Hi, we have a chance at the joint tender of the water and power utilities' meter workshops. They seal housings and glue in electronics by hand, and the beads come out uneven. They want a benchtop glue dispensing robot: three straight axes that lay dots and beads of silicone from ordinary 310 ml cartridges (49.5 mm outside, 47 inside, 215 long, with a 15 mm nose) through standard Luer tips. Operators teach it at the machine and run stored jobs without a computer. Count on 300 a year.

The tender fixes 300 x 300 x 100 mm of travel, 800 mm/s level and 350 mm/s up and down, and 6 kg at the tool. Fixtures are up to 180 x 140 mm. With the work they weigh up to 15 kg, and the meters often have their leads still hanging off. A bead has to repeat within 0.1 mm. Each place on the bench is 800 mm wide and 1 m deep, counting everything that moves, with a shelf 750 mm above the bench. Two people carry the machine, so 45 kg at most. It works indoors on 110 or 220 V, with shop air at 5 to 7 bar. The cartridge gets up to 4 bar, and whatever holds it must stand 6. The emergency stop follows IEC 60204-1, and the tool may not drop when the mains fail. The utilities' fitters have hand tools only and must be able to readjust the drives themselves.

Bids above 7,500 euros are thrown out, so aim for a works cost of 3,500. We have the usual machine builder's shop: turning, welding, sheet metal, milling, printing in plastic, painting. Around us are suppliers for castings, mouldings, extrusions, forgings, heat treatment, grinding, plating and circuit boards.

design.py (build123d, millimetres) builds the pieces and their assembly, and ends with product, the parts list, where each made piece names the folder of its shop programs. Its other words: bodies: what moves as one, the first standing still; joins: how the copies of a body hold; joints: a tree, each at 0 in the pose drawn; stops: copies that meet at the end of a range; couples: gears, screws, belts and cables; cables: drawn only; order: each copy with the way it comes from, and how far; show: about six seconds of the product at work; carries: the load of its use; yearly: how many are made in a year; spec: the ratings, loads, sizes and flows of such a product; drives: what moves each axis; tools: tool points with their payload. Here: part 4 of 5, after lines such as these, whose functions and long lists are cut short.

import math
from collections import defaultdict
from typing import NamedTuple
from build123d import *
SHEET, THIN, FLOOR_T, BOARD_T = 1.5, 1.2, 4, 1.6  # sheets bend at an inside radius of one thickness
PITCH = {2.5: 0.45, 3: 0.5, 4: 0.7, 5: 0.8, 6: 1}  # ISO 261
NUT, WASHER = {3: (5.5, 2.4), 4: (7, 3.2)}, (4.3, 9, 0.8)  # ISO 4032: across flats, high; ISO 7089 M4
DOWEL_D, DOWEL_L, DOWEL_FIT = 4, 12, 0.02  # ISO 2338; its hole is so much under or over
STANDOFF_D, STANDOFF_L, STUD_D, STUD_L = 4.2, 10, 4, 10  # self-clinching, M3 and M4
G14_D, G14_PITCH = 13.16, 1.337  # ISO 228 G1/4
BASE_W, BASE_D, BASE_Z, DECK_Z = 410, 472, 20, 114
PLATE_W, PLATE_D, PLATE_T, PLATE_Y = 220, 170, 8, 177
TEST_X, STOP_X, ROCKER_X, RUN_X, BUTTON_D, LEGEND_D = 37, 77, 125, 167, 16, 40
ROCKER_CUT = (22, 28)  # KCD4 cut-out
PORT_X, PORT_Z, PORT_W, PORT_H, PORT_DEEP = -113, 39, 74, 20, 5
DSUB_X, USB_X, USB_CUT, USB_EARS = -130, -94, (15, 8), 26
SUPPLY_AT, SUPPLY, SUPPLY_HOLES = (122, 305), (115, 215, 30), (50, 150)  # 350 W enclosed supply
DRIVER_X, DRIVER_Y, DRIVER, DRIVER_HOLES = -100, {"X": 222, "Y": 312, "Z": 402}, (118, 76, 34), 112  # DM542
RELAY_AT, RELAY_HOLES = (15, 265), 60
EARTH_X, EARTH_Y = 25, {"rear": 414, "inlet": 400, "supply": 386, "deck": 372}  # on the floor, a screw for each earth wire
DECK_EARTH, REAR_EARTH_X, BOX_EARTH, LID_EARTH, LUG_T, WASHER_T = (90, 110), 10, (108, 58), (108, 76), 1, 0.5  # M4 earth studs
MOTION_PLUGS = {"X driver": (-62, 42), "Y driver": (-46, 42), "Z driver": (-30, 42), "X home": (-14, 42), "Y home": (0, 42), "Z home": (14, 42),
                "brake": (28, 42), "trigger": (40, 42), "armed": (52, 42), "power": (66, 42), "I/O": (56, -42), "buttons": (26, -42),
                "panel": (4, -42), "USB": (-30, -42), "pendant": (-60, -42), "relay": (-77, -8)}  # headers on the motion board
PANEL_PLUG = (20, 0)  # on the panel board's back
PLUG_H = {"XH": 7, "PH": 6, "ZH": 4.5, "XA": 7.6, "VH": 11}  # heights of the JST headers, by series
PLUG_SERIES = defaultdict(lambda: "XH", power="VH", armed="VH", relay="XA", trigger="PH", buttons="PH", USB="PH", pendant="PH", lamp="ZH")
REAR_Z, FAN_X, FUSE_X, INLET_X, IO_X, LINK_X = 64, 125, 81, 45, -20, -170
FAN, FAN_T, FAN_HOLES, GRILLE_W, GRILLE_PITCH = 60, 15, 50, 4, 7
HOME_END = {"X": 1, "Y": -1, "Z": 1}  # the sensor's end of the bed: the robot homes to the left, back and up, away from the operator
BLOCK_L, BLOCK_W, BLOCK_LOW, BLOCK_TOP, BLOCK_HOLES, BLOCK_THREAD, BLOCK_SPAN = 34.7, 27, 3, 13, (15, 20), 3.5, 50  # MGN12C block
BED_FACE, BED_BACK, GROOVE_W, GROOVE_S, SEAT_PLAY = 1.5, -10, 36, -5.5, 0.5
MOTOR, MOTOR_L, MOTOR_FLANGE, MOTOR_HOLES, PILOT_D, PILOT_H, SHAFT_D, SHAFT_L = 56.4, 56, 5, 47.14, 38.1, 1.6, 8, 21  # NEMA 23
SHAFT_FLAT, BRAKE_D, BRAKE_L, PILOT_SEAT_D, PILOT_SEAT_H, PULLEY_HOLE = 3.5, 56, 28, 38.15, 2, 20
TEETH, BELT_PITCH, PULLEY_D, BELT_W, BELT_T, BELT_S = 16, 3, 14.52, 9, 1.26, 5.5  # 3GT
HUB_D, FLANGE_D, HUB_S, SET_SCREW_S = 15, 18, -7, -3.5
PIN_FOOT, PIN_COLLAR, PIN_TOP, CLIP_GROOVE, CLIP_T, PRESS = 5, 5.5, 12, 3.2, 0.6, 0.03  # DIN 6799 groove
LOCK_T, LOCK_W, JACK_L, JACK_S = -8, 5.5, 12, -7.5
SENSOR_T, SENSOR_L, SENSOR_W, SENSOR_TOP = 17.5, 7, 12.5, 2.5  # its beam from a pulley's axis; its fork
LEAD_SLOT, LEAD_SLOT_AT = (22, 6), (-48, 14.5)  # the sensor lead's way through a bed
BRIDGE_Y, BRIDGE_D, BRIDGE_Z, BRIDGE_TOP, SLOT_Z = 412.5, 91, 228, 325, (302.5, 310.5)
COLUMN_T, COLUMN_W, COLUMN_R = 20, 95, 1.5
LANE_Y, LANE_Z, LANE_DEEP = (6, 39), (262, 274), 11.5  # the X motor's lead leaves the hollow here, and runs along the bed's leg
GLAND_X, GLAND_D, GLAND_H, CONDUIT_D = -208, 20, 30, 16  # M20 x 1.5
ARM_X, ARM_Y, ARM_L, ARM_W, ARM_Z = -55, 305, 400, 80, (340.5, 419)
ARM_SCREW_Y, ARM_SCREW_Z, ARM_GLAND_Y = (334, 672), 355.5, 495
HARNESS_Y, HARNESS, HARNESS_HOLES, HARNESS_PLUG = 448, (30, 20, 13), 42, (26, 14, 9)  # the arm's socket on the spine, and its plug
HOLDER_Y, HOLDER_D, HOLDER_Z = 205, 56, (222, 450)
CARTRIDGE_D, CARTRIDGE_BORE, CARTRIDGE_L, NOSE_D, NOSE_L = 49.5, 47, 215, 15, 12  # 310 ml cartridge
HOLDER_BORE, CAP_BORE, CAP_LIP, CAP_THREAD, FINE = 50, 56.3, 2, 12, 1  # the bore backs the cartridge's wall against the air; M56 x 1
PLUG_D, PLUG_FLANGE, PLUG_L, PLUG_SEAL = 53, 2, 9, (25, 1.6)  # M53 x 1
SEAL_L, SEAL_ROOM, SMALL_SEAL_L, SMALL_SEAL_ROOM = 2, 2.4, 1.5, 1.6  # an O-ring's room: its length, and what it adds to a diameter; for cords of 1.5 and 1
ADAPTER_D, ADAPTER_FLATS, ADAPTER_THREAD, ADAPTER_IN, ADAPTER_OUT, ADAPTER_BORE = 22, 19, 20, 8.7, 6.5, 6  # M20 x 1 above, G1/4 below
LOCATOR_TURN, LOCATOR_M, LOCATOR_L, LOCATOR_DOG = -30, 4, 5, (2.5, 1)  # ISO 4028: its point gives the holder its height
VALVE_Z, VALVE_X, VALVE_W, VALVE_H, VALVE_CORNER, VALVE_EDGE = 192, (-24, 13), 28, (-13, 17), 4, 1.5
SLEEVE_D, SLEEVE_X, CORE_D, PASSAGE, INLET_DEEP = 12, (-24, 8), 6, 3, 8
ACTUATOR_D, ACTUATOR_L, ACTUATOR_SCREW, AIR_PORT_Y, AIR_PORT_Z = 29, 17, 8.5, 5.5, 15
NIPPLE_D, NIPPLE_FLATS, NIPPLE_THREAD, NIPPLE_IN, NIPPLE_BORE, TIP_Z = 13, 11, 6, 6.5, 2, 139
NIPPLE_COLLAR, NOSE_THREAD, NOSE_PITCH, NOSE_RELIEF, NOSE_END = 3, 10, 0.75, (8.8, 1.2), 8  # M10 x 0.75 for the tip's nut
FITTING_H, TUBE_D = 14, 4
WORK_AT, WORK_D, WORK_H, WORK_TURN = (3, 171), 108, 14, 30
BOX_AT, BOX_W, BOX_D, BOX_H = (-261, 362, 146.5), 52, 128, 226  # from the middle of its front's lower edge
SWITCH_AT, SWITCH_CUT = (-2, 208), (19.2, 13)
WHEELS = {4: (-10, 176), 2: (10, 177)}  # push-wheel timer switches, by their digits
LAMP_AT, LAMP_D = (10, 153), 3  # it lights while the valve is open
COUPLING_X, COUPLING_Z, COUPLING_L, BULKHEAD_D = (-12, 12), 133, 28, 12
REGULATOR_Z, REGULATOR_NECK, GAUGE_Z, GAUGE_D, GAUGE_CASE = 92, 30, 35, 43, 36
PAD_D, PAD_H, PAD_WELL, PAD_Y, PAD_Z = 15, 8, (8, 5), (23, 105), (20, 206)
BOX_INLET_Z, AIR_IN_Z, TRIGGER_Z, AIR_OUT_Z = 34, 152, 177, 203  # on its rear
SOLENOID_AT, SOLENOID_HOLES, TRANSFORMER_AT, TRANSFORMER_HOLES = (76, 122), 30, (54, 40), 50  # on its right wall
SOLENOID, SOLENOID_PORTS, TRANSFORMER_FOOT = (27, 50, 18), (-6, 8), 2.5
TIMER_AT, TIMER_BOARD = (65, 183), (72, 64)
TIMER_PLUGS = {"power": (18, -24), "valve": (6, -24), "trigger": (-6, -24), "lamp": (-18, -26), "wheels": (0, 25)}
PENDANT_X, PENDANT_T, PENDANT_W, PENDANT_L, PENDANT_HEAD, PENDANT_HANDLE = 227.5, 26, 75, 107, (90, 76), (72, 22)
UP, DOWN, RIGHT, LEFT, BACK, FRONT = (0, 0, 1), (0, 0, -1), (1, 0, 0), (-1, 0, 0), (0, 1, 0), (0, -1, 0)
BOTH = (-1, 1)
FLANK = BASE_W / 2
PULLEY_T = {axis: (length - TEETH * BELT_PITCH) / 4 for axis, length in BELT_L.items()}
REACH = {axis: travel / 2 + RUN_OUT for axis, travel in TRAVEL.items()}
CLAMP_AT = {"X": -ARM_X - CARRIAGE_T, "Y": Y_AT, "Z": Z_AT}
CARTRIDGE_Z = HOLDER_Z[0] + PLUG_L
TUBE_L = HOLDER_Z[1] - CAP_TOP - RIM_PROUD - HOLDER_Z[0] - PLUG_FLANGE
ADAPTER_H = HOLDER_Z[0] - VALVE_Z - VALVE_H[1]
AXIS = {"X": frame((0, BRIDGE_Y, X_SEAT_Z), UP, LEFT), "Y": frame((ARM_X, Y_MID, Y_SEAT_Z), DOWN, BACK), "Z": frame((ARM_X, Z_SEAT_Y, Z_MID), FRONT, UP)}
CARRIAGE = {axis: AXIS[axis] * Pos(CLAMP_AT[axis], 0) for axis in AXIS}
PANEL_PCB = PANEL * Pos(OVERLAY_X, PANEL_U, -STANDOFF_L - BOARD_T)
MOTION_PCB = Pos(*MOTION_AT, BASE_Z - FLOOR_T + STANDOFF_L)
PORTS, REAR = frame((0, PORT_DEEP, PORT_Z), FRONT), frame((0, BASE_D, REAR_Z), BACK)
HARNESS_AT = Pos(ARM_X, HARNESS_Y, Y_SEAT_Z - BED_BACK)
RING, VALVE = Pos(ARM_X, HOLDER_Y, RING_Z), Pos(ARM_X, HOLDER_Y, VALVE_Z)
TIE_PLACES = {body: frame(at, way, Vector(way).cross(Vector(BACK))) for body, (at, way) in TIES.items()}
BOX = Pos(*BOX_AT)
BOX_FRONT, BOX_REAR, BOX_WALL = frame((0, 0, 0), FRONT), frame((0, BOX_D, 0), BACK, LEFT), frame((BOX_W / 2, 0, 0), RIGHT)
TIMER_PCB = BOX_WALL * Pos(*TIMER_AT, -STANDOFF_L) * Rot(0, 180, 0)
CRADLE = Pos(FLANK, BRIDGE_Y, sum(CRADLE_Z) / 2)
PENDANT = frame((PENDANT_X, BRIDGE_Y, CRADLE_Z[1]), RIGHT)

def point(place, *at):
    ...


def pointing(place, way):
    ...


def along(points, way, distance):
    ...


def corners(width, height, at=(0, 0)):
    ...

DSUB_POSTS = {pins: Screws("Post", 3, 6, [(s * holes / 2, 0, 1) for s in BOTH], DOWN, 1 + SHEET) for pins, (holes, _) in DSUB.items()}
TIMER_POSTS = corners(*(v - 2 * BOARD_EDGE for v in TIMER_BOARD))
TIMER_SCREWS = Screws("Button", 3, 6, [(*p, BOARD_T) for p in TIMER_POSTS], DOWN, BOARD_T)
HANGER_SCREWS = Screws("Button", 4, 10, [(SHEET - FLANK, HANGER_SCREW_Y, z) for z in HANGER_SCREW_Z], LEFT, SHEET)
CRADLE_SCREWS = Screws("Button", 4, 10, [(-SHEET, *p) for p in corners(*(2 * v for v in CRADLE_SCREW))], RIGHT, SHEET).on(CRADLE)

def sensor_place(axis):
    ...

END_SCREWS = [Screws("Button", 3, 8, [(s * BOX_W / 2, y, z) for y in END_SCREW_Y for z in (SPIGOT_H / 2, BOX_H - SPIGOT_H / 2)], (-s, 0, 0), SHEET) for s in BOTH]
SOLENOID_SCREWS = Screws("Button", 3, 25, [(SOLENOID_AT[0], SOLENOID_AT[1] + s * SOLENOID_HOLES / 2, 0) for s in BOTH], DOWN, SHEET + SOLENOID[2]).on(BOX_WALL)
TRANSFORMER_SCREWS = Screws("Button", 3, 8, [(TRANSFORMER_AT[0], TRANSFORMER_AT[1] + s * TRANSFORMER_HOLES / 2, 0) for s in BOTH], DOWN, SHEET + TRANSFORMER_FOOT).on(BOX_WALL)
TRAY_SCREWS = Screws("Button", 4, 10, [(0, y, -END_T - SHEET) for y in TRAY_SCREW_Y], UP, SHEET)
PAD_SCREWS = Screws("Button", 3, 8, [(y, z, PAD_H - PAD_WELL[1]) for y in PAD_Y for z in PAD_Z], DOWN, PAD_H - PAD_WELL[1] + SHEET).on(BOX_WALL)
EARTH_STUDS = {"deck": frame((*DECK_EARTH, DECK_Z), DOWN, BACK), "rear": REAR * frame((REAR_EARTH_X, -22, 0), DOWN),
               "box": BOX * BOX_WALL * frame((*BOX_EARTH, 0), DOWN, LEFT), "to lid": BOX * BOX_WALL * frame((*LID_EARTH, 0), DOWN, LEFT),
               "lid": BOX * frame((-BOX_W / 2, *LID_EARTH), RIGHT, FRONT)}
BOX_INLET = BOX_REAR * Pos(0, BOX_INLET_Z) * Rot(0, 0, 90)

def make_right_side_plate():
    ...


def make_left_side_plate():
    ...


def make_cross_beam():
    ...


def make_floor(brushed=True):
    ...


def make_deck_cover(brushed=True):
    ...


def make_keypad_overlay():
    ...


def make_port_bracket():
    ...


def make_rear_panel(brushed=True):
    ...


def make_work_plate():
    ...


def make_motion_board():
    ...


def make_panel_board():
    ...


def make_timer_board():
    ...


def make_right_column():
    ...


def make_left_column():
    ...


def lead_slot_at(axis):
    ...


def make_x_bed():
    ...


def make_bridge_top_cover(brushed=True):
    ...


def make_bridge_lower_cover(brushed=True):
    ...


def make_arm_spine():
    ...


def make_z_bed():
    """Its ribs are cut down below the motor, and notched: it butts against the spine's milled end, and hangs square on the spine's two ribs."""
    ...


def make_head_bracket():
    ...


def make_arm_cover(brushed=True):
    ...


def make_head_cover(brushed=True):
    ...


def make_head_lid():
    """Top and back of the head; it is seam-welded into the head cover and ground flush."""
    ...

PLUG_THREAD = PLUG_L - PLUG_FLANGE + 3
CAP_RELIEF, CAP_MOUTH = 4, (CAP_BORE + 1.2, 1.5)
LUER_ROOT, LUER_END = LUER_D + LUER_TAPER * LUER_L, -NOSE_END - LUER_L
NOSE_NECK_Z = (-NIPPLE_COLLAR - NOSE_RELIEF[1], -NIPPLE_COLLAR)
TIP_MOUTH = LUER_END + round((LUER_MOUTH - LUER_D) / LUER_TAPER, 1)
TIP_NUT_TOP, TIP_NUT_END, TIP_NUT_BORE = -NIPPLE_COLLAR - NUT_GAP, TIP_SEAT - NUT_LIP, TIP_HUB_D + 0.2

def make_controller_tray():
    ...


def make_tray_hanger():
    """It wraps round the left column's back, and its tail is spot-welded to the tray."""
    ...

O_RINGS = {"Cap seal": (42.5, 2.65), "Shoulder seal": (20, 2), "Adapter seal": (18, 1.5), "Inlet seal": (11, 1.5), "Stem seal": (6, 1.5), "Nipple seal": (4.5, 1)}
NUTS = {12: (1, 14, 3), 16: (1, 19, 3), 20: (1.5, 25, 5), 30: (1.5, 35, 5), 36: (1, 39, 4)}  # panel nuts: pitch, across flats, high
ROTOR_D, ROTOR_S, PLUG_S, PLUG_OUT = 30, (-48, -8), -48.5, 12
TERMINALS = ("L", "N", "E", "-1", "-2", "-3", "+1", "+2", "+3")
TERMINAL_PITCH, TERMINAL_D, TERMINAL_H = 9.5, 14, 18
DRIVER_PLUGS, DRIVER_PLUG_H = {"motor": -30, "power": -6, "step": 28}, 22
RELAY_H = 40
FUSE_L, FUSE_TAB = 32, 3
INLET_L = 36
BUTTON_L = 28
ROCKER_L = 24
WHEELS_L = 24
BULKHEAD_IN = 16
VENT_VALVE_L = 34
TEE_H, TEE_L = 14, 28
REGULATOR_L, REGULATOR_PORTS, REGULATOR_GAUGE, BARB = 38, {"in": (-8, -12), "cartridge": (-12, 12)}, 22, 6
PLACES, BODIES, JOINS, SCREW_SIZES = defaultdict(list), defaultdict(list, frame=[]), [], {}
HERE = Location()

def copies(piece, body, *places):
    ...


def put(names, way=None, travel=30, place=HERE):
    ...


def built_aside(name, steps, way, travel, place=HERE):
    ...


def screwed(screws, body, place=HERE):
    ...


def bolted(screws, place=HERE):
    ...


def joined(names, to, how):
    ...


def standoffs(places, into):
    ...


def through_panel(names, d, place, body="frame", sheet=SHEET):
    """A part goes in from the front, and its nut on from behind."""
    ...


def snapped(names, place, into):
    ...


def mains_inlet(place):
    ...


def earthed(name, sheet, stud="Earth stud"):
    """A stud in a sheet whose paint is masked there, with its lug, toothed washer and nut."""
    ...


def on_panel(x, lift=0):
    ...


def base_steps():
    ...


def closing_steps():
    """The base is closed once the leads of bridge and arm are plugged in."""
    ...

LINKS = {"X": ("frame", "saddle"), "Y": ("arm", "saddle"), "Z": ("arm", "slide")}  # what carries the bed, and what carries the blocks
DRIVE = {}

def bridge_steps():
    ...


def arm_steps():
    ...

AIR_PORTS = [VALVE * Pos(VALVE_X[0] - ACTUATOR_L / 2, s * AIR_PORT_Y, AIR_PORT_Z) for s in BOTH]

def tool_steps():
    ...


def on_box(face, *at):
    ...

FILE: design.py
def controller_steps():
    chassis = copies("Controller chassis", "frame", BOX)
    switch, gauge, regulator = on_box(BOX_FRONT, *SWITCH_AT), on_box(BOX_FRONT, 0, GAUGE_Z), on_box(BOX_FRONT, 0, REGULATOR_Z)
    case = copies("Gauge case", "frame", gauge)
    steps = [put(chassis), standoffs([on_box(BOX_WALL, TIMER_AT[0] + y, TIMER_AT[1] + z) * Rot(180, 0, 0) for y, z in TIMER_POSTS], chassis[0]),
             put(copies("Controller pad", "frame", *(on_box(BOX_WALL, y, z) for y in PAD_Y for z in PAD_Z)), RIGHT, 10), *bolted(PAD_SCREWS, BOX),
             *earthed("box", chassis[0], "Black earth stud"), *earthed("to lid", chassis[0], "Black earth stud"),
             put(joined(copies("Output lamp", "frame", on_box(BOX_FRONT, *LAMP_AT, -SHEET - 1)), chassis[0], "glue"), BACK, 10),
             snapped(copies("Controller switch body", "frame", switch) + copies("Controller switch rocker", "frame", switch * Rot(0, 0, 90)), switch, chassis[0]),
             *(snapped(copies(name, "frame", on_box(BOX_FRONT, *WHEELS[digits])), switch, chassis[0]) for name, digits in (("Shot timer wheels", 4), ("Pause timer wheels", 2))),
             *through_panel(case + joined(copies("Gauge dial", "frame", gauge), case[0], "glue") + joined(copies("Gauge hand", "frame", gauge * Rot(0, 0, -50)), case[0], "press"), GAUGE_CASE, gauge),
             put(copies("Regulator", "frame", regulator * Pos(0, 0, -SHEET)), BACK, 40), put(copies("Panel nut M30", "frame", regulator), FRONT, 40)]
    for name, place in [*(("Air coupling", on_box(BOX_FRONT, x, COUPLING_Z)) for x in COUPLING_X), ("Air bulkhead", on_box(BOX_REAR, 0, AIR_IN_Z)),
                        ("Vent valve", on_box(BOX_REAR, 0, AIR_OUT_Z)), ("Trigger socket", on_box(BOX_REAR, 0, TRIGGER_Z))]:
        steps += through_panel(copies(name, "frame", place), BULKHEAD_D, place)
    steps += [put(copies("Transformer", "frame", on_box(BOX_WALL, *TRANSFORMER_AT, -SHEET) * Rot(0, 0, 90)), LEFT, 60), *bolted(TRANSFORMER_SCREWS, BOX), *mains_inlet(BOX * BOX_INLET),
              put(copies("Solenoid valve", "frame", on_box(BOX_WALL, *SOLENOID_AT, -SHEET)), LEFT, 60), *bolted(SOLENOID_SCREWS, BOX),
              put(copies("Air tee", "frame", on_box(BOX_WALL, *SOLENOID_AT, -SHEET - SOLENOID[2]) * Rot(180, 0, 0)), LEFT, 10),
              put(copies("Timer board", "frame", BOX * TIMER_PCB), LEFT, 60), screwed(TIMER_SCREWS, "frame", BOX * TIMER_PCB),
              put(copies("Controller foot", "frame", BOX), DOWN, 12), put(copies("Controller end", "frame", BOX * Pos(0, 0, BOX_H) * Rot(0, 180, 0)), UP, 12), screwed(END_SCREWS[1], "frame", BOX),
              *built_aside("lid", [put(copies("Controller lid", "frame", BOX)), *earthed("lid", "Controller lid-1", "Black earth stud")], LEFT, 15), screwed(END_SCREWS[0], "frame", BOX)]
    tray = copies("Controller tray", "frame", HERE)
    return [*built_aside("tray", [put(tray), put(joined(copies("Tray hanger", "frame", HERE), tray[0], "weld"), RIGHT, 10)], BACK, 110), screwed(HANGER_SCREWS, "frame"),
            *built_aside("controller", steps, UP, 200), screwed(TRAY_SCREWS, "frame", BOX)]


def last_steps():
    cradles = copies("Pendant cradle", "frame", CRADLE, CRADLE * Rot(180, 0, 0))
    pendant = [copies(f"Pendant {part}", "frame", PENDANT)[0] for part in ("case", "screen", "number keys", "jog keys")]
    for cradle in cradles:
        joined(pendant[:1], cradle, "rests")
    work = joined(copies("Workpiece", "frame", Pos(*WORK_AT, DECK_Z + PLATE_T) * Rot(0, 0, WORK_TURN)), "Work plate-1", "rests")
    return [put(cradles[:1], FRONT), put(cradles[1:], BACK), screwed(CRADLE_SCREWS, "frame"), put(pendant, UP, PENDANT_L + 130), put(work, RIGHT, 130),
            *({"put": copies("Cable tie", body, place), "in_place": "tied"} for body, place in TIE_PLACES.items())]


# Set screws, jack screws and all screws on the moving links go in with medium thread locker
# In service the X belt is tensioned with the lower cover off, the Y belt with head cover and tool off, and the Z belt as it stands.
# The harness is fed from the arm's side, small plugs first, through glands, conduit and column into the open base.
# With its cover off and the harness unplugged, the arm lifts off the carriage as a unit, by four screws, and its two dowels put it back.
# The X motor is unplugged and let down with the bridge's lower cover off.
ORDER = base_steps() + bridge_steps() + arm_steps() + closing_steps() + tool_steps() + controller_steps() + last_steps()


# ---------------------------------------------------------------- cables and tubes
def run(d, finish, *corners_on, body="frame"):
    """A lead laid in straight runs, with a bend of 3.5 diameters' radius at each corner."""
    points, through = [Vector(p) for p in corners_on], []
    ways = [(b - a).normalized() for a, b in zip(points, points[1:])]
    for p, a, b in zip(points, [ways[0], *ways], [*ways, ways[-1]]):
        reach = 3.5 * d * math.tan(math.radians(a.get_angle(b)) / 2)
        through += [(p - a * reach, a), (p + b * reach, b)] if reach > 0.01 else [(p, a)]
    return {"d": d, "finish": finish, "through": [[body, [round(v, 2) for v in p], [round(v, 3) for v in way]] for p, way in through]}


def arch(d, finish, start, end, high, *via):
    """Up from one terminal, across at a height, and down onto another."""
    return run(d, finish, start, *((*p[:2], high) for p in (start, *via, end)), end)


def hung(d, finish, *through):
    return {"d": d, "finish": finish, "through": [list(p) for p in through]}


def header(name):
    return point(MOTION_PCB, *MOTION_PLUGS[name], BOARD_T + PLUG_H[PLUG_SERIES[name]])


def terminal(name):
    return SUPPLY_AT[0] + (TERMINALS.index(name) - 4) * TERMINAL_PITCH, SUPPLY_AT[1] + (TERMINAL_D - SUPPLY[1]) / 2, BASE_Z + TERMINAL_H


def driver(axis, plug):
    return DRIVER_X + DRIVER_PLUGS[plug], DRIVER_Y[axis] + DRIVER[1] / 2 - 6, BASE_Z + DRIVER_PLUG_H


def relay(x, y):
    return RELAY_AT[0] + 8 * x, RELAY_AT[1] + 16 * y, BASE_Z + RELAY_H


def from_fuse(d, side, shift, *way_on):
    start = point(REAR, FUSE_X + side * FUSE_TAB, shift, -FUSE_L)
    return run(d, RED, start, along([start], FRONT, 20)[0], *way_on)


def from_panel(d, finish, lug, end, *via, high=None):
    """From a lug behind the slope, level into the base, and down onto a terminal."""
    behind = point(lug, 0, 0, -2 * d)
    return run(d, finish, point(lug, 0, 0, 0), behind, (behind[0], behind[1] + 7 * d, behind[2]), *((*p, high or behind[2]) for p in (*via, end[:2])), end)


def rocker_lug(i, j):
    return on_panel(ROCKER_X) * Pos(i * ROCKER_CUT[0] / 4, j * ROCKER_CUT[1] / 4, -ROCKER_L)


def inlet_lug(x, y, place=REAR * Pos(INLET_X, 0)):
    return point(place, x, y, -INLET_L)


def to_rocker(finish, side):
    start, lug = inlet_lug(7 * side, 0), rocker_lug(side, -1)
    end, behind = point(lug, 0, 0, 0), point(lug, 0, 0, -5)
    return run(2.5, finish, start, (start[0], 190, start[2]), (end[0], 90, behind[2]), (end[0], behind[1] + 20, behind[2]), behind, end)


def from_wall(d, finish, start, inward, end, high, *via):
    """From the front or rear wall, up to a height, across, and down onto a terminal."""
    x, y, z = start
    return run(d, finish, start, (x, y + inward * 3 * d, z), (x, y + inward * (6 * d + abs(high - z)), high), *((*p, high) for p in (*via, end[:2])), end)


LIVE, NEUTRAL, EARTH, RED, GREY, DARK, AIR = "#7a4a2a plastic", "#2858b8 plastic", "#8fb52a plastic", "#b82820 plastic", "#8a8c90 plastic", "black rubber", "#dfe2e6 plastic"
EARTH_TAGS = {name: (EARTH_X + 11, y, BASE_Z + 6) for name, y in EARTH_Y.items()}
STUD_TAGS = {name: point(place, 11, 0, SHEET + 6) for name, place in EARTH_STUDS.items()}
RISER_X = -FLANK - COLUMN_T / 2
# Each lead up the left column: its diameter, its place in the column's hollow, its place in the conduit, and its height in the base.
# They are twisted high-flex cores without a sheath: 4 x 0.5 mm2 to a motor, 2 x 0.25 to the brake, 3 x 0.14 to a sensor. The arm's five fill 31 % of the conduit's bore.
RISERS = {"X motor": (3.5, (3.5, 9), None, 66), "Y motor": (3.5, (-2.5, -2), (-1.5, -1.9), 74), "Z motor": (3.5, (-2.5, 2), (-1.5, 1.9), 66), "brake": (2.5, (1.5, 0), (1.2, 0), 58),
          "X home": (2.2, (2, -13), None, 50), "Y home": (2.2, (1.5, -5), (1.6, -2.6), 58), "Z home": (2.2, (1.5, 5), (1.6, 2.6), 58)}
LOOP = [("frame", (GLAND_X, BRIDGE_Y, BRIDGE_TOP + GLAND_H), UP), ("frame", (-221, 416, 400), (-0.6, 0.35, 0.75)), ("saddle", (-324, 490, 452), (-0.25, 0.9, 0.3)),
        ("saddle", (-304, 550, 459), (0.65, 0.75, 0.1)), ("saddle", (-238, 580, 464), (1, 0.05, 0.1)), ("arm", (-120, 539, 482), (0.9, -0.45, -0.15)), ("arm", (ARM_X, ARM_GLAND_Y, ARM_Z[1] + GLAND_H), DOWN)]


def up_the_column(name, start, over, via, *top):
    d, (dx, dy), _, high = RISERS[name]
    x, y = RISER_X + dx, BRIDGE_Y + dy
    return run(d, GREY if d < 2.5 else DARK, start, *((*p[:2], over) for p in (start, *via)), (-172, y, high), (x, y, high), *((x, y, z) if isinstance(z, float | int) else z for z in top))


HARNESS_WAYS = {"Y motor": -10, "Z home": -5, "Z motor": 0, "brake": 5, "Y home": 10}


def harness_way(name, y):
    return point(HARNESS_AT, HARNESS_WAYS[name], y, HARNESS[2] / 2)


def into_the_arm(name, start, over, via):
    """From the base up the column, through the conduit, and in a loop that lets the cover lift to the harness plug."""
    d, _, (dx, dy), _ = RISERS[name]
    lead = up_the_column(name, start, over, via, 290, (GLAND_X + dx, BRIDGE_Y + dy, 310), (GLAND_X + dx, BRIDGE_Y + dy, BRIDGE_TOP + 8))
    lead["through"] += [[body, (x + dx, y + dy, z), way] for body, (x, y, z), way in LOOP]
    x, y, plug, (back, high) = ARM_X + dx, ARM_GLAND_Y + dy, harness_way(name, HARNESS[1] / 2 + HARNESS_PLUG[1]), (590, 395)
    lead["through"] += run(d, DARK, (x, y, ARM_Z[1] + 8), (x, y, high), (plug[0], back, high), (plug[0], back, plug[2]), plug, body="arm")["through"]
    return lead


def in_the_arm(name, ahead, *way_on):
    """From the harness socket, first so far forward."""
    d, start = RISERS[name][0], harness_way(name, -HARNESS[1] / 2)
    return run(d, GREY if d < 2.5 else DARK, start, along([start], FRONT, ahead)[0], *way_on, body="arm")


def motor_plug(axis):
    return point(AXIS[axis], PULLEY_T[axis] - MOTOR / 2 - PLUG_OUT, 0, BED_BACK + PLUG_S)


def to_sensor(axis, back):
    """Slantwise through the bed's slot, and along the groove's corner."""
    (t, w), end = lead_slot_at(axis), HOME_END[axis]
    return [point(AXIS[axis], *p) for p in ((t - end * back, w, -7.75 - 0.7 * back), (t + end * 6, w, -3.6), (end * (PULLEY_T[axis] + SENSOR_T - SENSOR_L / 2), w, -3.6))]


def in_box(d, finish, *points):
    return run(d, finish, *(point(BOX, *p) for p in points))


def timer(name):
    return point(TIMER_PCB, *TIMER_PLUGS[name], BOARD_T + PLUG_H[PLUG_SERIES[name]])


def regulator_port(name):
    return REGULATOR_PORTS[name][0], SHEET + REGULATOR_L + BARB, REGULATOR_Z + REGULATOR_PORTS[name][1]


def across_box(d, finish, start, end, x, *via):
    """Out toward the lid, along it, and back in."""
    return in_box(d, finish, start, *((x, *p[-2:]) for p in (start, *via, end)), end)


WALL_X = BOX_W / 2 - SHEET
VALVE_AIR = [(WALL_X - SOLENOID[2] / 2, SOLENOID_AT[0] - SOLENOID[0] / 2 - BARB, SOLENOID_AT[1] + z) for z in SOLENOID_PORTS]
X_PLUG, Y_PLUG, Z_PLUG = (motor_plug(axis) for axis in AXIS)
LANE = (BRIDGE_Y + LANE_Y[1] - 5, sum(LANE_Z) / 2)
BRAKE_LEAD = point(AXIS["Z"], PULLEY_T["Z"] - BRAKE_D / 2, 0, BED_BACK - MOTOR_L - BRAKE_L / 2)
X_SENSOR = point(AXIS["X"] * sensor_place("X"), SENSOR_L / 2, 3.5, 0.5)
STOP_LUGS = [on_panel(STOP_X + 3 * s, 1 - BUTTON_L) for s in BOTH]
FAN_LEADS = [(FAN_X + 29, BASE_D - SHEET - FAN_T, REAR_Z + z) for z in (14, -17)]
LINK_END, CAP_AIR = point(BOX, 0, BOX_D + 6, TRIGGER_Z), point(BOX, 0, BOX_D + VENT_VALVE_L - 6, AIR_OUT_Z)
OUTLETS = [point(BOX, x, 6 - COUPLING_L, COUPLING_Z) for x in COUPLING_X]
SWITCH_LUGS = [(SWITCH_AT[0] + x, ROCKER_L, SWITCH_AT[1] + z) for x, z in corners(SWITCH_CUT[0] / 2, SWITCH_CUT[1] / 2)]
WINDINGS = [(WALL_X - 27, TRANSFORMER_AT[0] + y, TRANSFORMER_AT[1] + z) for y, z in ((-13, 8), (-13, -8), (13, 8))]
TEE = [(WALL_X - SOLENOID[2] - TEE_H, SOLENOID_AT[0], SOLENOID_AT[1] + s * TEE_L / 2) for s in BOTH]
TIED = [{body: (body, point(place, s * TUBE_D / 2, 0, 0), pointing(place, UP)) for body, place in TIE_PLACES.items()} for s in BOTH]
BOX_TAGS = {name: point(BOX.inverse(), STUD_TAGS[name]) for name in ("box", "to lid", "lid")}
BOX_MAINS = [inlet_lug(x, y, BOX_INLET) for x, y in ((7, 0), (-7, 0), (0, -9))]

# Mains, 110 or 220 V, 5 A at most: inlet with fuse and filter, two-pole rocker, supply, which is set to the one or the other by its slide switch. Wires 1 mm2.
#   Earth: inlet, supply, deck stud and rear stud each have a wire and a screw of their own on the floor.
# 24 V, 14.6 A from the supply, which limits its own current: motion board, 1 A behind its fuse; the 2 A fuse on the rear panel; the relay's contact.
#   Behind the contact, 9 A at most on 1.5 mm2: three drivers, 2.8 A a phase to each motor.
#   Behind the 2 A fuse: fan 0.1 A; the stop button, and from it the board's "armed" input, which feeds the brake (0.2 A), the valve trigger and the relay's coil (0.08 A).
#   The stop is of category 1 (IEC 60204-1): brake and valve lose their feed at once, and the board ramps the axes down in 0.27 s at most. A capacitor holds the relay for 0.8 s,
#   so the motors hold Z until the brake has closed; then the drivers are cut, whatever the processor does. The robot moves again only after homing.
#   If the mains fail, the board sets the brake at 21 V, before the drivers let go at 18 V, and the buffers catch X and Y.
# 5 V, 1 A, and 3.3 V, 0.3 A, made on the motion board: step and direction to each driver, panel board, pendant, USB.
# The pendant is stowed unplugged: for teaching, a loose DE-9 lead joins its socket to the one in the base's front. Stored programs run without it.
# Inputs of the motion board: three home sensors (24 V, 15 mA each), test and run buttons, four lines of the signal socket. The axes have no encoders.
# Dispense controller: its own inlet, rocker and transformer (18 V, 5 VA). The timer board rectifies this to 24 V under the solenoid valve's 0.1 A, and to 34 V at most when idle;
#   it takes the trigger and the push wheels, and lights the output lamp. Earth: inlet to a stud on the chassis; a second stud to the stud on the lid.
# Air, 5 to 7 bar: from the inlet to the tee on the solenoid valve, which works the actuator at line pressure; from the tee to the regulator (4 bar in use) with its gauge,
#   and through the vent valve to the cap plug with its 6 bar relief valve. The vent valve is slid back before the cap is undone.
#   Without current the solenoid valve's spring holds the glue valve shut. The conduit and the three hanging tubes are long enough for the far corner of the travel.
#   The valve's two tubes are 665 and 725 long, and need 585 and 560 there. Their ties only bundle them, and swing with them.
CABLES = [
    to_rocker(LIVE, -1), to_rocker(NEUTRAL, 1), from_panel(2.5, LIVE, rocker_lug(-1, 1), terminal("L")), from_panel(2.5, NEUTRAL, rocker_lug(1, 1), terminal("N")),
    run(2.5, EARTH, inlet_lug(0, -9), (INLET_X, 418, REAR_Z + 9), (*EARTH_TAGS["inlet"][:2], REAR_Z + 9), EARTH_TAGS["inlet"]), arch(2.5, EARTH, EARTH_TAGS["supply"], terminal("E"), 58, (58, 360), (58, 240)),
    from_wall(2.5, EARTH, STUD_TAGS["rear"], -1, EARTH_TAGS["rear"], STUD_TAGS["rear"][2]), arch(2.5, EARTH, STUD_TAGS["deck"], EARTH_TAGS["deck"], 90, (40, 190)),
    arch(4, RED, terminal("+1"), relay(1, 1), 84), arch(3, RED, terminal("+2"), header("power"), 70), *(arch(4, RED, relay(-1, 1), driver(axis, "power"), 84) for axis in DRIVER_Y),
    *(arch(2.5, colour, along([header("relay")], RIGHT, 1.3 * s)[0], relay(s, -1), 78) for colour, s in zip((RED, DARK), BOTH)),
    from_fuse(2.5, 1, 0, (*terminal("+3")[:2], REAR_Z), terminal("+3")),
    from_fuse(2.5, -1, 1, (STOP_X + 3, 100, REAR_Z), along([point(STOP_LUGS[1], 0, 0, -5)], BACK, 20)[0], point(STOP_LUGS[1], 0, 0, -5), point(STOP_LUGS[1], 0, 0, 0)),
    from_panel(2.5, RED, STOP_LUGS[0], header("armed")),

    from_fuse(1.5, -1, -1.5, (FAN_LEADS[0][0], 420, FAN_LEADS[0][2]), FAN_LEADS[0]), from_wall(1.5, DARK, FAN_LEADS[1], -1, along([terminal("-1")], BACK, 3.5)[0], 60),
    *(arch(2.5, DARK, along([terminal("-2")], BACK, 3 * k - 3)[0], along([driver(axis, "power")], RIGHT, 5)[0], 94) for k, axis in enumerate(DRIVER_Y)),
    arch(2.5, DARK, terminal("-3"), along([header("power")], RIGHT, 3)[0], 66),
    *(arch(3.5, GREY, header(f"{axis} driver"), driver(axis, "step"), 64, (-74 + 6 * k, 200)) for k, axis in enumerate(DRIVER_Y)),
    *(from_panel(2.5, GREY, on_panel(x, -BUTTON_L), header("buttons")) for x in (TEST_X, RUN_X)),
    *(from_panel(2.5, colour, PANEL_PCB * Pos(*PANEL_PLUG, -PLUG_H[PLUG_SERIES["panel"]]) * Pos(x, 0), along([header("panel")], RIGHT, x)[0]) for colour, x in ((RED, -3), (GREY, 3))),  # supply, and signals
    from_wall(3, GREY, (DSUB_X, PORT_DEEP + 10, PORT_Z), 1, header("pendant"), 48), from_wall(3, GREY, (USB_X, PORT_DEEP + SHEET + 24, PORT_Z), 1, header("USB"), 48),
    from_wall(4, GREY, (IO_X, BASE_D - 10, REAR_Z), -1, header("I/O"), 72),
    up_the_column("X motor", driver("X", "motor"), 72, [(-150, 395)], LANE[1], (RISER_X + RISERS["X motor"][1][0], *LANE), (X_PLUG[0] + 23, *LANE), along([X_PLUG], RIGHT, 23)[0], X_PLUG),
    up_the_column("X home", header("X home"), 60, [(-150, 385)], X_SENSOR[2], X_SENSOR),
    into_the_arm("Y motor", driver("Y", "motor"), 76, [(-140, 400)]), in_the_arm("Y motor", 22, (ARM_X - 22, 416, 400), (ARM_X - 22, 590, Y_PLUG[2]), (ARM_X, 618, Y_PLUG[2]), Y_PLUG),
    into_the_arm("Z motor", driver("Z", "motor"), 68, [(-150, 418)]), in_the_arm("Z motor", 22, (ARM_X, Z_PLUG[1], 385), Z_PLUG),
    into_the_arm("brake", header("brake"), 61, [(-60, 300), (-150, 412)]),
    in_the_arm("brake", 22, (ARM_X + 14, 335, 394), (ARM_X + 14, 335, 440), (ARM_X + 14, BRAKE_LEAD[1], 440), along([BRAKE_LEAD], (14, 0, 3.7), 1)[0]),
    into_the_arm("Y home", header("Y home"), 60, [(-140, 390)]), in_the_arm("Y home", 22, *to_sensor("Y", 12)),
    into_the_arm("Z home", header("Z home"), 59, [(-45, 300), (-150, 422)]), in_the_arm("Z home", 22, (ARM_X - LEAD_SLOT_AT[1], 320, 398), (ARM_X - LEAD_SLOT_AT[1], 320, 433), *to_sensor("Z", 2)),
    hung(CONDUIT_D, DARK, *LOOP),
    run(3.5, DARK, header("trigger"), (*header("trigger")[:2], 90), (-150, 380, 90), (LINK_X, 425, REAR_Z), (LINK_X, 515, REAR_Z), (LINK_END[0] + 40, 520, 200), (LINK_END[0], 520, LINK_END[2]), LINK_END),
    hung(TUBE_D, AIR, ("frame", OUTLETS[0], FRONT), ("frame", (-267, 234, 270), (0.2, -0.95, -0.2)), TIED[1]["frame"], ("saddle", (-137, 50, 198), (0.95, 0.25, 0)),
         ("slide", (-95, 120, 212), (0.15, 0.9, 0.35)), TIED[0]["slide"], ("slide", (-83, 186, 298), (-0.2, 1, 0)), ("slide", point(AIR_PORTS[0], 0, 0, FITTING_H + 60), DOWN), ("slide", point(AIR_PORTS[0], 0, 0, 4), DOWN)),
    hung(TUBE_D, AIR, ("frame", OUTLETS[1], FRONT), ("frame", (-259, 238, 268), (0.05, -0.95, -0.25)), TIED[0]["frame"], ("saddle", (-159, 71, 177), (1, 0.15, -0.15)),
         ("slide", (-99, 128, 197), (0.3, 0.7, 0.6)), TIED[1]["slide"], ("slide", (-104, 190, 330), BACK), ("slide", point(AIR_PORTS[1], 0, 0, FITTING_H + 50), DOWN), ("slide", point(AIR_PORTS[1], 0, 0, 4), DOWN)),
    hung(TUBE_D, AIR, ("slide", (ARM_X, HOLDER_Y, HOLDER_Z[1] + 4), UP), ("slide", (-58, 208, 519), (-0.05, 0.15, 1)), ("slide", (-74, 255, 558), (-0.3, 0.95, 0)), ("arm", (-112, 345, 500), (-0.25, 0.7, -0.65)),
         ("saddle", (-175, 545, 375), (-0.15, 0.5, -0.85)), ("frame", (-200, 590, 265), (-0.5, 0.3, -0.8)), ("frame", (-255, 590, 260), (-0.4, -0.2, 0.9)),
         ("frame", along([CAP_AIR], BACK, 30)[0], FRONT), ("frame", CAP_AIR, FRONT)),
    in_box(TUBE_D, AIR, (0, BOX_D - BULKHEAD_IN, AIR_IN_Z), (0, 104, AIR_IN_Z), (*TEE[1][:2], AIR_IN_Z), TEE[1]), in_box(TUBE_D, AIR, TEE[0], (*TEE[0][:2], regulator_port("in")[2]), regulator_port("in")),
    in_box(TUBE_D, AIR, regulator_port("cartridge"), (-12, 59, 104), (-18, 66, 150), (-10, 92, AIR_OUT_Z), (0, BOX_D - BULKHEAD_IN, AIR_OUT_Z)),
    in_box(3, AIR, *((0, SHEET + REGULATOR_GAUGE, z) for z in (REGULATOR_Z - REGULATOR_L / 2 - BARB, GAUGE_Z + 2 * BARB))),
    *(in_box(TUBE_D, AIR, port, along([port], FRONT, 8)[0], (x, BULKHEAD_IN + 8, COUPLING_Z), (x, BULKHEAD_IN, COUPLING_Z)) for port, x in zip(VALVE_AIR, COUPLING_X)),
    *(in_box(2, colour, lug, (lug[0], 75, lug[2]), (-21 + 3 * k, 75, lug[2]), (-21 + 3 * k, 86, 160), (-21 + 3 * k, 45, top[2]), (top[0], 32, top[2]), top)
      for k, (colour, lug, top) in enumerate(zip((LIVE, NEUTRAL), BOX_MAINS, SWITCH_LUGS))),
    *(in_box(2, colour, top, (top[0], 30, top[2]), (-21, 48 + 4 * k, 170), (-21, 48 + 4 * k, 64), (-21, *end[1:]), end) for k, (colour, top, end) in enumerate(zip((LIVE, NEUTRAL), SWITCH_LUGS[2:], WINDINGS))),
    in_box(2, EARTH, BOX_MAINS[2], along([BOX_MAINS[2]], FRONT, 22)[0], (-9, 70, BOX_EARTH[1]), (0, *BOX_TAGS["box"][1:]), BOX_TAGS["box"]),
    in_box(2, EARTH, BOX_TAGS["to lid"], *((x, BOX_TAGS["lid"][1], LID_EARTH[1] + z) for x, z in ((8, 0), (8, 50), (-8, 50), (-8, 0))), BOX_TAGS["lid"]),
    across_box(2.5, RED, WINDINGS[2], timer("power"), -14, (56, 90), (50, 140)),
    *(in_box(1.5, colour, along([timer("valve")], BACK, y)[0], along([(-2, *timer("valve")[1:])], BACK, y)[0], (-2, 66 + y, 88 + y), (WALL_X - SOLENOID[2], 68 + y, 88 + y)) for colour, y in ((RED, -1.2), (DARK, 1.2))),
    in_box(2.5, GREY, timer("trigger"), (-5, *timer("trigger")[1:]), (0, 98, TRIGGER_Z), (0, BOX_D - BULKHEAD_IN, TRIGGER_Z)),
    *(in_box(1.2, colour, along([timer("lamp")], BACK, v)[0], along([(0, *timer("lamp")[1:])], BACK, v)[0], (0, 30, LAMP_AT[1] + v), (LAMP_AT[0] + v, 14, LAMP_AT[1]), (LAMP_AT[0] + v, SHEET + 5, LAMP_AT[1]))
      for colour, v in ((RED, -1.25), (DARK, 1.25))),
    *(in_box(2, colour, along([timer("wheels")], UP, dz)[0], along([(-6, *timer("wheels")[1:])], UP, dz)[0], (min(x, 2), 42, z + dz), (x, 29, z + dz), (x, WHEELS_L, z + dz))
      for x, z in WHEELS.values() for colour, dz in ((GREY, 1.2), (DARK, -1.2)))]


# ---------------------------------------------------------------- the product
ALU, PROFILE, STEEL, SHEET_STEEL, BRASS = "aluminium 6061-T6", "aluminium 6063-T6", "mild steel S235", "steel DC01", "brass C360"
WHITE, BLACK, ANODISED, BLACK_ANODISED, ZINC = "#ececee paint", "#232325 paint", "aluminium", "black anodised", "zinc steel"


def thread(male, d, pitch, start, end):
    start, end = (p if isinstance(p, tuple) else (0, 0, p) for p in (start, end))
    return {"male": male, "d": d, "pitch": pitch, "from": start, "to": end}


def tapped(m, mouths, way, depth):
    return [thread(False, m, PITCH[m], p, q) for p, q in zip(mouths, along(mouths, way, depth))]


def made(name, material, finish, *threads):
    return {name: {"folder": name.lower().replace(" ", "_"), "material": material, "finish": finish, **({"threads": threads} if threads else {})}}


def bought(name, material, finish, grams, *threads):
    return {"bought": name, "material": material, "finish": finish, "grams": grams, **({"threads": threads} if threads else {})}


MADE = [made("Right side plate", ALU, ANODISED), made("Left side plate", ALU, ANODISED), made("Cross beam", STEEL, ZINC), made("Floor", STEEL, ZINC),
        made("Deck cover", SHEET_STEEL, WHITE), made("Keypad overlay", "ABS", "#4a4c52 plastic"), made("Port bracket", SHEET_STEEL, WHITE), made("Rear panel", SHEET_STEEL, WHITE),
        made("Work plate", ALU, ANODISED), *(made(f"{name} board", "FR4", "green") for name in ("Motion", "Panel", "Timer")),
        *(made(name, PROFILE, ANODISED) for name in ("Right column", "Left column", "X bed", "Arm spine", "Z bed", "Head bracket")),
        *(made(name, SHEET_STEEL, WHITE) for name in ("Bridge top cover", "Bridge lower cover", "Arm cover", "Head cover", "Head lid", "Controller tray", "Tray hanger", "Pendant cradle")),
        made("Carriage", ALU, "grey anodised"), made("Saddle", ALU, "grey anodised"),
        *(made(name, ALU, ANODISED) for name in ("Belt clamp", "Z slide", "Slide foot", "Tool plate")),
        *(made(name, STEEL, "blackened steel") for name in ("Tensioner", "Stop dog", "Buffer stop")), made("Idler pin", "alloy steel 42CrMo4", "blackened steel"),
        made("Clamp cover", SHEET_STEEL, ZINC), made("Pulley guard", SHEET_STEEL, ZINC), made("Home flag", SHEET_STEEL, "blackened steel"),
        made("Holder clamp", ALU, BLACK_ANODISED),
        made("Holder tube", ALU, BLACK_ANODISED, thread(False, PLUG_D, FINE, 0, PLUG_THREAD), thread(True, HOLDER_D, FINE, TUBE_L, TUBE_L - CAP_RELIEF - CAP_THREAD)),
        made("Holder cap", ALU, BLACK_ANODISED, thread(False, HOLDER_D, FINE, -CAP_LIP - CAP_RELIEF - CAP_THREAD, -CAP_LIP - CAP_RELIEF)), made("Cap plug", ALU, BLACK_ANODISED),
        made("Holder plug", ALU, BLACK_ANODISED, thread(True, PLUG_D, FINE, PLUG_L, PLUG_FLANGE + SEAL_L), thread(False, ADAPTER_THREAD, FINE, SEAL_L, PLUG_L - PLUG_SEAL[1])),
        made("Valve adapter", BRASS, "brass", thread(True, ADAPTER_THREAD, FINE, ADAPTER_IN, SEAL_L), thread(True, G14_D, G14_PITCH, -ADAPTER_H - ADAPTER_OUT, -ADAPTER_H - SEAL_L)),
        made("Valve body", ALU, BLACK_ANODISED, thread(False, G14_D, G14_PITCH, VALVE_H[1] - SEAL_L, VALVE_H[1] - INLET_DEEP), thread(False, NIPPLE_THREAD, PITCH[6], VALVE_H[0] + SMALL_SEAL_L, -SLEEVE_D / 2)),
        made("Needle nipple", BRASS, "brass", thread(True, NIPPLE_THREAD, PITCH[6], NIPPLE_IN, SMALL_SEAL_L), thread(True, NOSE_THREAD, NOSE_PITCH, -NOSE_END, NOSE_NECK_Z[0])),
        made("Tip nut", BRASS, "brass", thread(False, NOSE_THREAD, NOSE_PITCH, TIP_NUT_TOP, TIP_MOUTH)),
        made("Controller chassis", SHEET_STEEL, BLACK), made("Controller lid", SHEET_STEEL, BLACK), *(made(f"Controller {end}", "ABS V0", "#232325 plastic") for end in ("end", "foot"))]

STEPPER = "stepper motor NEMA 23, 56 mm, 8 mm shaft, 1.26 N m, 2.8 A"
BRAKED = f"{STEPPER}, with spring-applied brake 1.5 N m 24 V 5 W"
DRIVER_UNIT, ACTUATOR, PENDANT_UNIT = "microstep driver DM542, 20 to 50 V, 4.2 A", "pneumatic vane rotary actuator, size 10, 90 degrees, 7 bar", "teach pendant with display, RS-232"
BUTTON, STOP, ROCKER, SMALL_ROCKER = "push button 16 mm, 24 V 1 A", "emergency stop switch 16 mm, latching, NC, 24 V 3 A", "rocker switch KCD4, two-pole, lit, 250 V 16 A", "rocker switch KCD1, two-pole, lit, 250 V 6 A"
GAUGE, CARTRIDGE, CERAMIC = "pressure gauge 40 mm, 0 to 10 bar, panel mount", "310 ml cartridge of silicone with its piston", "zirconia"
BARREL, BUTTON_THREAD, M5_NOSE = thread(True, BULKHEAD_D, FINE, 0, -9), thread(True, BUTTON_D, FINE, 0, -10), thread(True, 5, PITCH[5], 0, -3)
BOUGHT = {
    **{name: {"bought": f"{'ISO4762' if kind == 'Cap' else 'ISO7380'} M{m}x{length}", "finish": "blackened steel" if kind == "Cap" else "stainless steel"} for name, (kind, m, length) in SCREW_SIZES.items()},
    **{f"Panel nut M{d}": bought(f"panel nut M{d} x {pitch}", "PA6" if d > 16 else "brass", "black plastic" if d > 16 else "nickel", d / 10, thread(False, d, pitch, 0, high)) for d, (pitch, _, high) in NUTS.items()},
    "Set screw": {"bought": "ISO4026 M3x4"}, "Jack screw": {"bought": f"ISO4026 M3x{JACK_L}"}, "Dowel": {"bought": f"ISO2338 {DOWEL_D}x{DOWEL_L}"}, "Standoff": {"bought": f"STANDOFF M3x{STANDOFF_L}"},
    **{name: {"bought": f"STUD M{STUD_D}x{STUD_L}", "finish": paint} for name, paint in (("Earth stud", WHITE), ("Black earth stud", BLACK))}, **{f"Nut M{m}": {"bought": f"ISO4032 M{m}"} for m in NUT},
    "Washer": {"bought": "ISO7089 M4"}, "Sealing washer": {"bought": "NYLON M4", "finish": "black plastic"}, "Toothed washer": bought("toothed lock washer DIN 6797 A 4.3", "steel", "zinc steel", 0.1),
    "E-clip": {"bought": f"DIN6799 {CLIP_GROOVE}"}, "Bearing inner ring": {"bought": "BEARING 684"}, "Bearing outer ring": {"bought": "BEARING 684"},
    **{name: {"bought": f"ORING {bore}x{cord}"} for name, (bore, cord) in O_RINGS.items()}, "Output lamp": {"bought": f"LED {LAMP_D}", "finish": "#3fbf5a plastic"},
    "Locating screw": bought("dog point set screw ISO 4028 M4 x 5", "steel", "stainless steel", 0.3, thread(True, LOCATOR_M, PITCH[LOCATOR_M], LOCATOR_L - LOCATOR_DOG[1], 0)),
    "Controller pad": bought(f"rubber foot {PAD_D} x {PAD_H} with steel washer", "rubber", "black rubber", 2), "Cable tie": bought("cable tie 4.8 mm", "PA6", "black plastic", 0.3),
    "Guard spacer": bought("spacer sleeve 2.7 x 5 x 4.5", "brass", "nickel", 0.5),
    "Rubber foot": bought("rubber machine foot 28 x 16 with steel washer", "rubber", "black rubber", 12),
    "Column plug": bought("ribbed rectangular end plug 34 x 13", "HDPE", "black plastic", 2),
    "Long rail": bought("miniature guide rail MGN12 x 405", "hardened steel", "steel", 263), "Z rail": bought("miniature guide rail MGN12 x 205", "hardened steel", "steel", 133),
    "Guide block": bought("linear ball guide block MGN12C, light preload, with wipers", "hardened steel", "steel", 34, *tapped(3, [(*p, BLOCK_TOP) for p in corners(*BLOCK_HOLES)], DOWN, BLOCK_THREAD)),
    "Stator": bought(STEPPER, "steel", "black paint", 520), "Rotor": bought(STEPPER, "steel", "steel", 180),
    "Braked stator": bought(BRAKED, "steel", "black paint", 520), "Braked rotor": bought(BRAKED, "steel", "steel", 190), "Brake": bought(BRAKED, "steel", "zinc steel", 340),
    "Pulley": bought("timing pulley 3GT, 16 teeth, bore 8", "aluminium", "aluminium", 7, *(thread(False, 3, PITCH[3], *along([(0, 0, SET_SCREW_S)], way, HUB_D / 2), *along([(0, 0, SET_SCREW_S)], way, SHAFT_D / 2)) for way in (RIGHT, BACK))),
    "Idler": bought("timing idler pulley 3GT, 16 teeth, bore 9", "aluminium", "aluminium", 4),
    "Long belt": bought("timing belt 750-3GT-9, glass cord", "rubber", "black rubber", 17), "Z belt": bought("timing belt 354-3GT-9, glass cord", "rubber", "black rubber", 8),
    "Home sensor": bought("slotted optical sensor, NPN, 24 V 15 mA", "PBT", "black plastic", 3),
    "Buffer": bought("polyurethane rubber buffer 8 x 8 x 12, 98 Shore A", "rubber", "black rubber", 0.9),
    "Harness socket": bought("keyed socket, 16 ways, 5 A, screw mount", "PA6", "black plastic", 9), "Harness plug": bought("keyed latching plug, 16 ways, 5 A", "PA6", "black plastic", 6),
    "Conduit gland": bought("conduit gland M20 x 1.5 for 16 mm corrugated conduit", "PA6", "#d2d2d4 plastic", 12, thread(True, GLAND_D, NUTS[GLAND_D][0], 0, -9)),
    "Power supply": bought("enclosed power supply LRS-350-24, 110 or 220 V to 24 V 14.6 A, fused", "aluminium", "aluminium", 760, *tapped(4, [(*p, 0) for p in corners(*SUPPLY_HOLES)], UP, 5)),
    "Stepper driver": bought(DRIVER_UNIT, "aluminium", "black paint", 265), "Driver terminals": bought(DRIVER_UNIT, "PA6", "#2f9a55 plastic", 15),
    "Stop relay": bought("power relay G7L-1A, coil 24 V, one pole 30 A", "PBT", "#3a3a3c plastic", 90), "Earth lug": bought("earth ring terminal M4", "copper", "tin", 2),
    "Fan": bought("fan 60 x 15, 24 V 2 W", "PBT", "black plastic", 40), "Fuse holder": bought("panel fuse holder 5 x 20, M12 x 1, with a fuse of 2 A", "PA6", "black plastic", 8, BARREL),
    "Socket post": bought("D-sub jack screw M3 x 6, tapped 4-40 UNC", "brass", "nickel", 0.8, thread(True, 3, PITCH[3], 0, -DSUB_POSTS[9].length)),
    "Mains inlet": bought("mains inlet IEC C14 with fuse and filter, 250 V 6 A", "PA6", "black plastic", 45),
    "Pendant socket shell": bought("D-sub socket DE-9", "steel", "nickel", 6), "Pendant socket insert": bought("D-sub socket DE-9", "PBT", "#1f4fb0 plastic", 2),
    "Signal socket shell": bought("D-sub socket DA-15", "steel", "nickel", 8), "Signal socket insert": bought("D-sub socket DA-15", "PBT", "black plastic", 3),
    "USB socket": bought("USB A socket, panel mount", "PVC", "black plastic", 10, *tapped(3, [(s * USB_EARS / 2, 0, 0) for s in BOTH], DOWN, 6)),
    "Cord gland": bought("cable gland M12 x 1", "brass", "nickel", 10, BARREL),
    "Function key": bought("tactile switch 6 x 6 with light cap, 12 V 50 mA", "ABS", "#d8d8dc plastic", 1), "Jog key": bought("tactile switch 6 x 6 with dark cap, 12 V 50 mA", "ABS", "#5c5e64 plastic", 1),
    "Display": bought("LCD module 16 x 2, I2C, 3.3 V, backlit", "glass", "#f4f6f4 plastic", 18),
    "Button body": bought(BUTTON, "PA6", "black plastic", 7, BUTTON_THREAD), "Button cap": bought(BUTTON, "PC", "#35b48e plastic", 1),
    "Stop body": bought(STOP, "PA6", "black plastic", 12, BUTTON_THREAD), "Stop head": bought(STOP, "PC", "#d4202c plastic", 6), "Stop legend ring": bought("emergency stop legend ring 41 x 16", "ABS", "#f0a018 plastic", 2),
    "Power switch body": bought(ROCKER, "PA6", "black plastic", 12), "Power switch rocker": bought(ROCKER, "PC", "#c8202a plastic", 2),
    "Controller switch body": bought(SMALL_ROCKER, "PA6", "black plastic", 4), "Controller switch rocker": bought(SMALL_ROCKER, "PC", "#c8202a plastic", 1),
    "Shot timer wheels": bought("push-wheel code switch, 4 digits, snap-in", "ABS", "black plastic", 14), "Pause timer wheels": bought("push-wheel code switch, 2 digits, snap-in", "ABS", "black plastic", 7),
    "Transformer": bought("transformer EI41, 110 or 220 V to 18 V 5 VA, with thermal fuse", "steel", "zinc steel", 170),
    "Trigger socket": bought("circular socket GX12, 2 pins", "zinc", "nickel", 8, BARREL),
    "Air coupling": bought("quick coupling for 4 mm tube, bulkhead M12 x 1", "brass", "chrome", 18, BARREL), "Air bulkhead": bought("push-in bulkhead union for 4 mm tube, M12 x 1", "brass", "nickel", 12, BARREL),
    "Regulator": bought("air pressure regulator, 0.5 to 7 bar, panel mount", "PA6", "black plastic", 160, thread(True, REGULATOR_NECK, NUTS[REGULATOR_NECK][0], 0, 9)),
    "Gauge case": bought(GAUGE, "steel", "chrome", 55, thread(True, GAUGE_CASE, FINE, 0, -18)), "Gauge dial": bought(GAUGE, "aluminium", "white paint", 2), "Gauge hand": bought(GAUGE, "aluminium", "black paint", 0.1),
    "Solenoid valve": bought("five-port solenoid valve 4V110, spring return, 24 V 2.5 W", "aluminium", "aluminium", 120, *tapped(5, [(0, 0, -SOLENOID[2])], UP, 5)),
    "Air tee": bought("push-in branch tee M5 for 4 mm tube", "brass", "nickel", 8, M5_NOSE),
    "Vent valve": bought("3/2 hand slide valve with exhaust, for 4 mm tube, bulkhead M12 x 1", "brass", "nickel", 45, BARREL),
    "Air fitting": bought("push-in fitting M5 for 4 mm tube", "brass", "nickel", 3, M5_NOSE), "Relief valve": bought("air relief valve M5, 6 bar", "brass", "nickel", 3, M5_NOSE),
    "Actuator case": bought(ACTUATOR, "aluminium", "black paint", 22, *tapped(5, [(VALVE_X[0] - ACTUATOR_L / 2, s * AIR_PORT_Y, AIR_PORT_Z) for s in BOTH], DOWN, 5)), "Actuator shaft": bought(ACTUATOR, "steel", "steel", 5),
    "Valve sleeve": bought("lapped ceramic valve sleeve 12 x 6", CERAMIC, "white plastic", 15), "Valve core": bought("lapped ceramic valve core 6 mm", CERAMIC, "white plastic", 5),
    "Tip": bought("tapered dispensing tip 20 gauge, Luer", "PP", "#e0559a plastic", 1),
    "Cartridge": bought(CARTRIDGE, "HDPE", "white plastic", 350), "Cartridge piston": bought(CARTRIDGE, "HDPE", "white plastic", 6),
    "Pendant case": bought(PENDANT_UNIT, "ABS", "#b4bcc8 plastic", 330), "Pendant screen": bought(PENDANT_UNIT, "glass", "#55585e plastic", 10),
    "Pendant number keys": bought(PENDANT_UNIT, "silicone", "#d6d8dc plastic", 8), "Pendant jog keys": bought(PENDANT_UNIT, "silicone", "#2a7fb4 plastic", 6),
    "Workpiece": {**bought("loudspeaker frame, the sample being glued", "aluminium", "#3c3c3e paint", 110), "prop": True}}

# 1.26 N m on a pitch radius of 7.64 mm holds 165 N; about 100 N are left up to 350 mm/s and 55 N at 800 mm/s, which speeds up the loaded arm (15 kg) by 3 m/s2.
# The belt may pull 180 N (507 N an inch), and is tensioned to 50 N. Z lifts 79 N with its payload, and its brake holds 196 N.
# On its lower buffer Z leaves the tip 2 mm above the work plate. Y reaches the plate's last row of holes; its foremost 90 mm serve work that overhangs the deck,
# and the controller's soft limit keeps them shut off otherwise.
DEGREES_PER_MM = 360 / (TEETH * BELT_PITCH)
SLIDES = {"X": ("frame", "saddle", RIGHT, -1, 800), "Y": ("saddle", "arm", BACK, -1, 800), "Z": ("arm", "slide", UP, 1, 350)}  # on, moves, way, the clamp's way on its bed, mm/s
JOINTS, STOPS, COUPLES, DRIVES = [], [], [], []
for axis, (on, moves, way, sense, speed) in SLIDES.items():
    unit, normal = DRIVE[axis], pointing(AXIS[axis], UP)
    ends = [sense * (s * REACH[axis] - CLAMP_AT[axis]) for s in BOTH]
    JOINTS.append({"name": axis, "type": "slide", "on": on, "moves": moves, "at": point(CARRIAGE[axis], 0, 0, 0), "axis": way, "range": sorted(ends)})
    STOPS += [{"joint": axis, "at": end, "between": [unit["dog"], buffer]} for end, buffer in zip(ends, unit["buffers"])]
    JOINTS += [{"name": f"{axis} {name}", "type": "hinge", "on": LINKS[axis][0], "moves": f"{axis} {body}", "at": point(AXIS[axis], s * PULLEY_T[axis], 0, 0), "axis": normal}
               for name, body, s in (("motor", "rotor", 1), ("return", "idler", -1))]
    COUPLES += [{"follows": f"{axis} motor", "drive": axis, "ratio": -sense * DEGREES_PER_MM, "between": [unit["pulley"], unit["clamp"]], "belt": unit["belt"]},
                {"follows": f"{axis} return", "drive": f"{axis} motor", "between": [unit["idler"], unit["pulley"]], "belt": unit["belt"]}]
    DRIVES.append({"joint": axis, "by": unit["motor"], "rated": 100, "peak": 165, "speed": speed, "brake": axis == "Z"})
JOINTS.append({"name": "valve", "type": "hinge", "on": "slide", "moves": "valve core", "at": point(VALVE, 0, 0, 0), "axis": RIGHT, "range": [0, 90]})
# At 50 Pa s and full speed the glue's film and the stem seal drag 0.08 N m.
DRIVES.append({"joint": "valve", "by": ["Actuator case-1", "Actuator shaft-1"], "rated": 0.12, "peak": 0.18, "speed": 900})  # at 5 and 7 bar; its stops are inside it


def over_rim(angle):
    rim = WORK_D / 2 - 2
    return {"X": round(WORK_AT[0] + rim * math.cos(math.radians(angle)) - ARM_X, 1), "Y": round(WORK_AT[1] + rim * math.sin(math.radians(angle)) - HOLDER_Y, 1)}


BEAD_Z = DECK_Z + PLATE_T + WORK_H + 1 - TIP_Z
SHOW = [{"move": {"Z": 65}, "seconds": 0.5}, {"move": {"X": 170, "Y": -170}, "seconds": 1}, {"move": over_rim(150), "seconds": 1}, {"move": {"Z": BEAD_Z}, "seconds": 0.5}, {"move": {"valve": 90}, "seconds": 0.2},
        *({"move": over_rim(150 + 20 * k), "seconds": 0.14, "steady": True} for k in range(1, 19)),
        {"move": {"valve": 0}, "seconds": 0.2}, {"move": {"Z": 40}, "seconds": 0.4}, {"move": {"X": 0, "Y": 0, "Z": 0}, "seconds": 0.5}]

product = {
    "name": "Benchtop glue dispensing robot",
    "yearly": 300,
    "pieces": {**{name: entry for piece in MADE for name, entry in piece.items()}, **BOUGHT},
    "bodies": dict(BODIES),
    "joins": JOINS,
    "joints": JOINTS,
    "stops": STOPS,
    "couples": COUPLES,
    "drives": DRIVES,
    "tools": [{"on": "Tool plate-1", "at": (ARM_X, HOLDER_Y, TIP_Z), "payload_kg": 6}],
    "cables": CABLES,
    "order": ORDER,
    "show": SHOW,
    "carries": [{"on": ["Work plate-1"], "newtons": 150}],
    "spec": {"grams": 37500, "volts": 220, "watts": 350, "loads": [{"in": "Holder tube-1", "bar": 6}],
             "flows": [{"of": "silicone", "bar": 4, "in": (ARM_X, HOLDER_Y, CARTRIDGE_Z - NOSE_L / 2), "out": (ARM_X, HOLDER_Y, VALVE_Z + VALVE_H[0] + LUER_END),
                        "open": {"valve": 90}, "shut": {"valve": 0}, "bore": NIPPLE_BORE}]},
}


def every(piece, shape):
    return [place * shape for place in PLACES[piece]]


if __name__ == "__main__":
    assembly = Compound(children=[
        *every("Right side plate", make_right_side_plate()),  # Right side plate
        *every("Left side plate", make_left_side_plate()),  # Left side plate
        *every("Cross beam", make_cross_beam()),  # Cross beam
        *every("Floor", make_floor()),  # Floor
        *every("Deck cover", make_deck_cover()),  # Deck cover
        *every("Keypad overlay", make_keypad_overlay()),  # Keypad overlay
        *every("Port bracket", make_port_bracket()),  # Port bracket
        *every("Rear panel", make_rear_panel()),  # Rear panel
        *every("Work plate", make_work_plate()),  # Work plate
        *every("Motion board", make_motion_board()),  # Motion board
        *every("Panel board", make_panel_board()),  # Panel board
        *every("Timer board", make_timer_board()),  # Timer board
        *every("Right column", make_right_column()),  # Right column
        *every("Left column", make_left_column()),  # Left column
        *every("X bed", make_x_bed()),  # X bed
        *every("Arm spine", make_arm_spine()),  # Arm spine
        *every("Z bed", make_z_bed()),  # Z bed
        *every("Head bracket", make_head_bracket()),  # Head bracket
        *every("Bridge top cover", make_bridge_top_cover()),  # Bridge top cover
        *every("Bridge lower cover", make_bridge_lower_cover()),  # Bridge lower cover
        *every("Arm cover", make_arm_cover()),  # Arm cover
        *every("Head cover", make_head_cover()),  # Head cover
        *every("Head lid", make_head_lid()),  # Head lid
        *every("Controller tray", make_controller_tray()),  # Controller tray
        *every("Tray hanger", make_tray_hanger()),  # Tray hanger
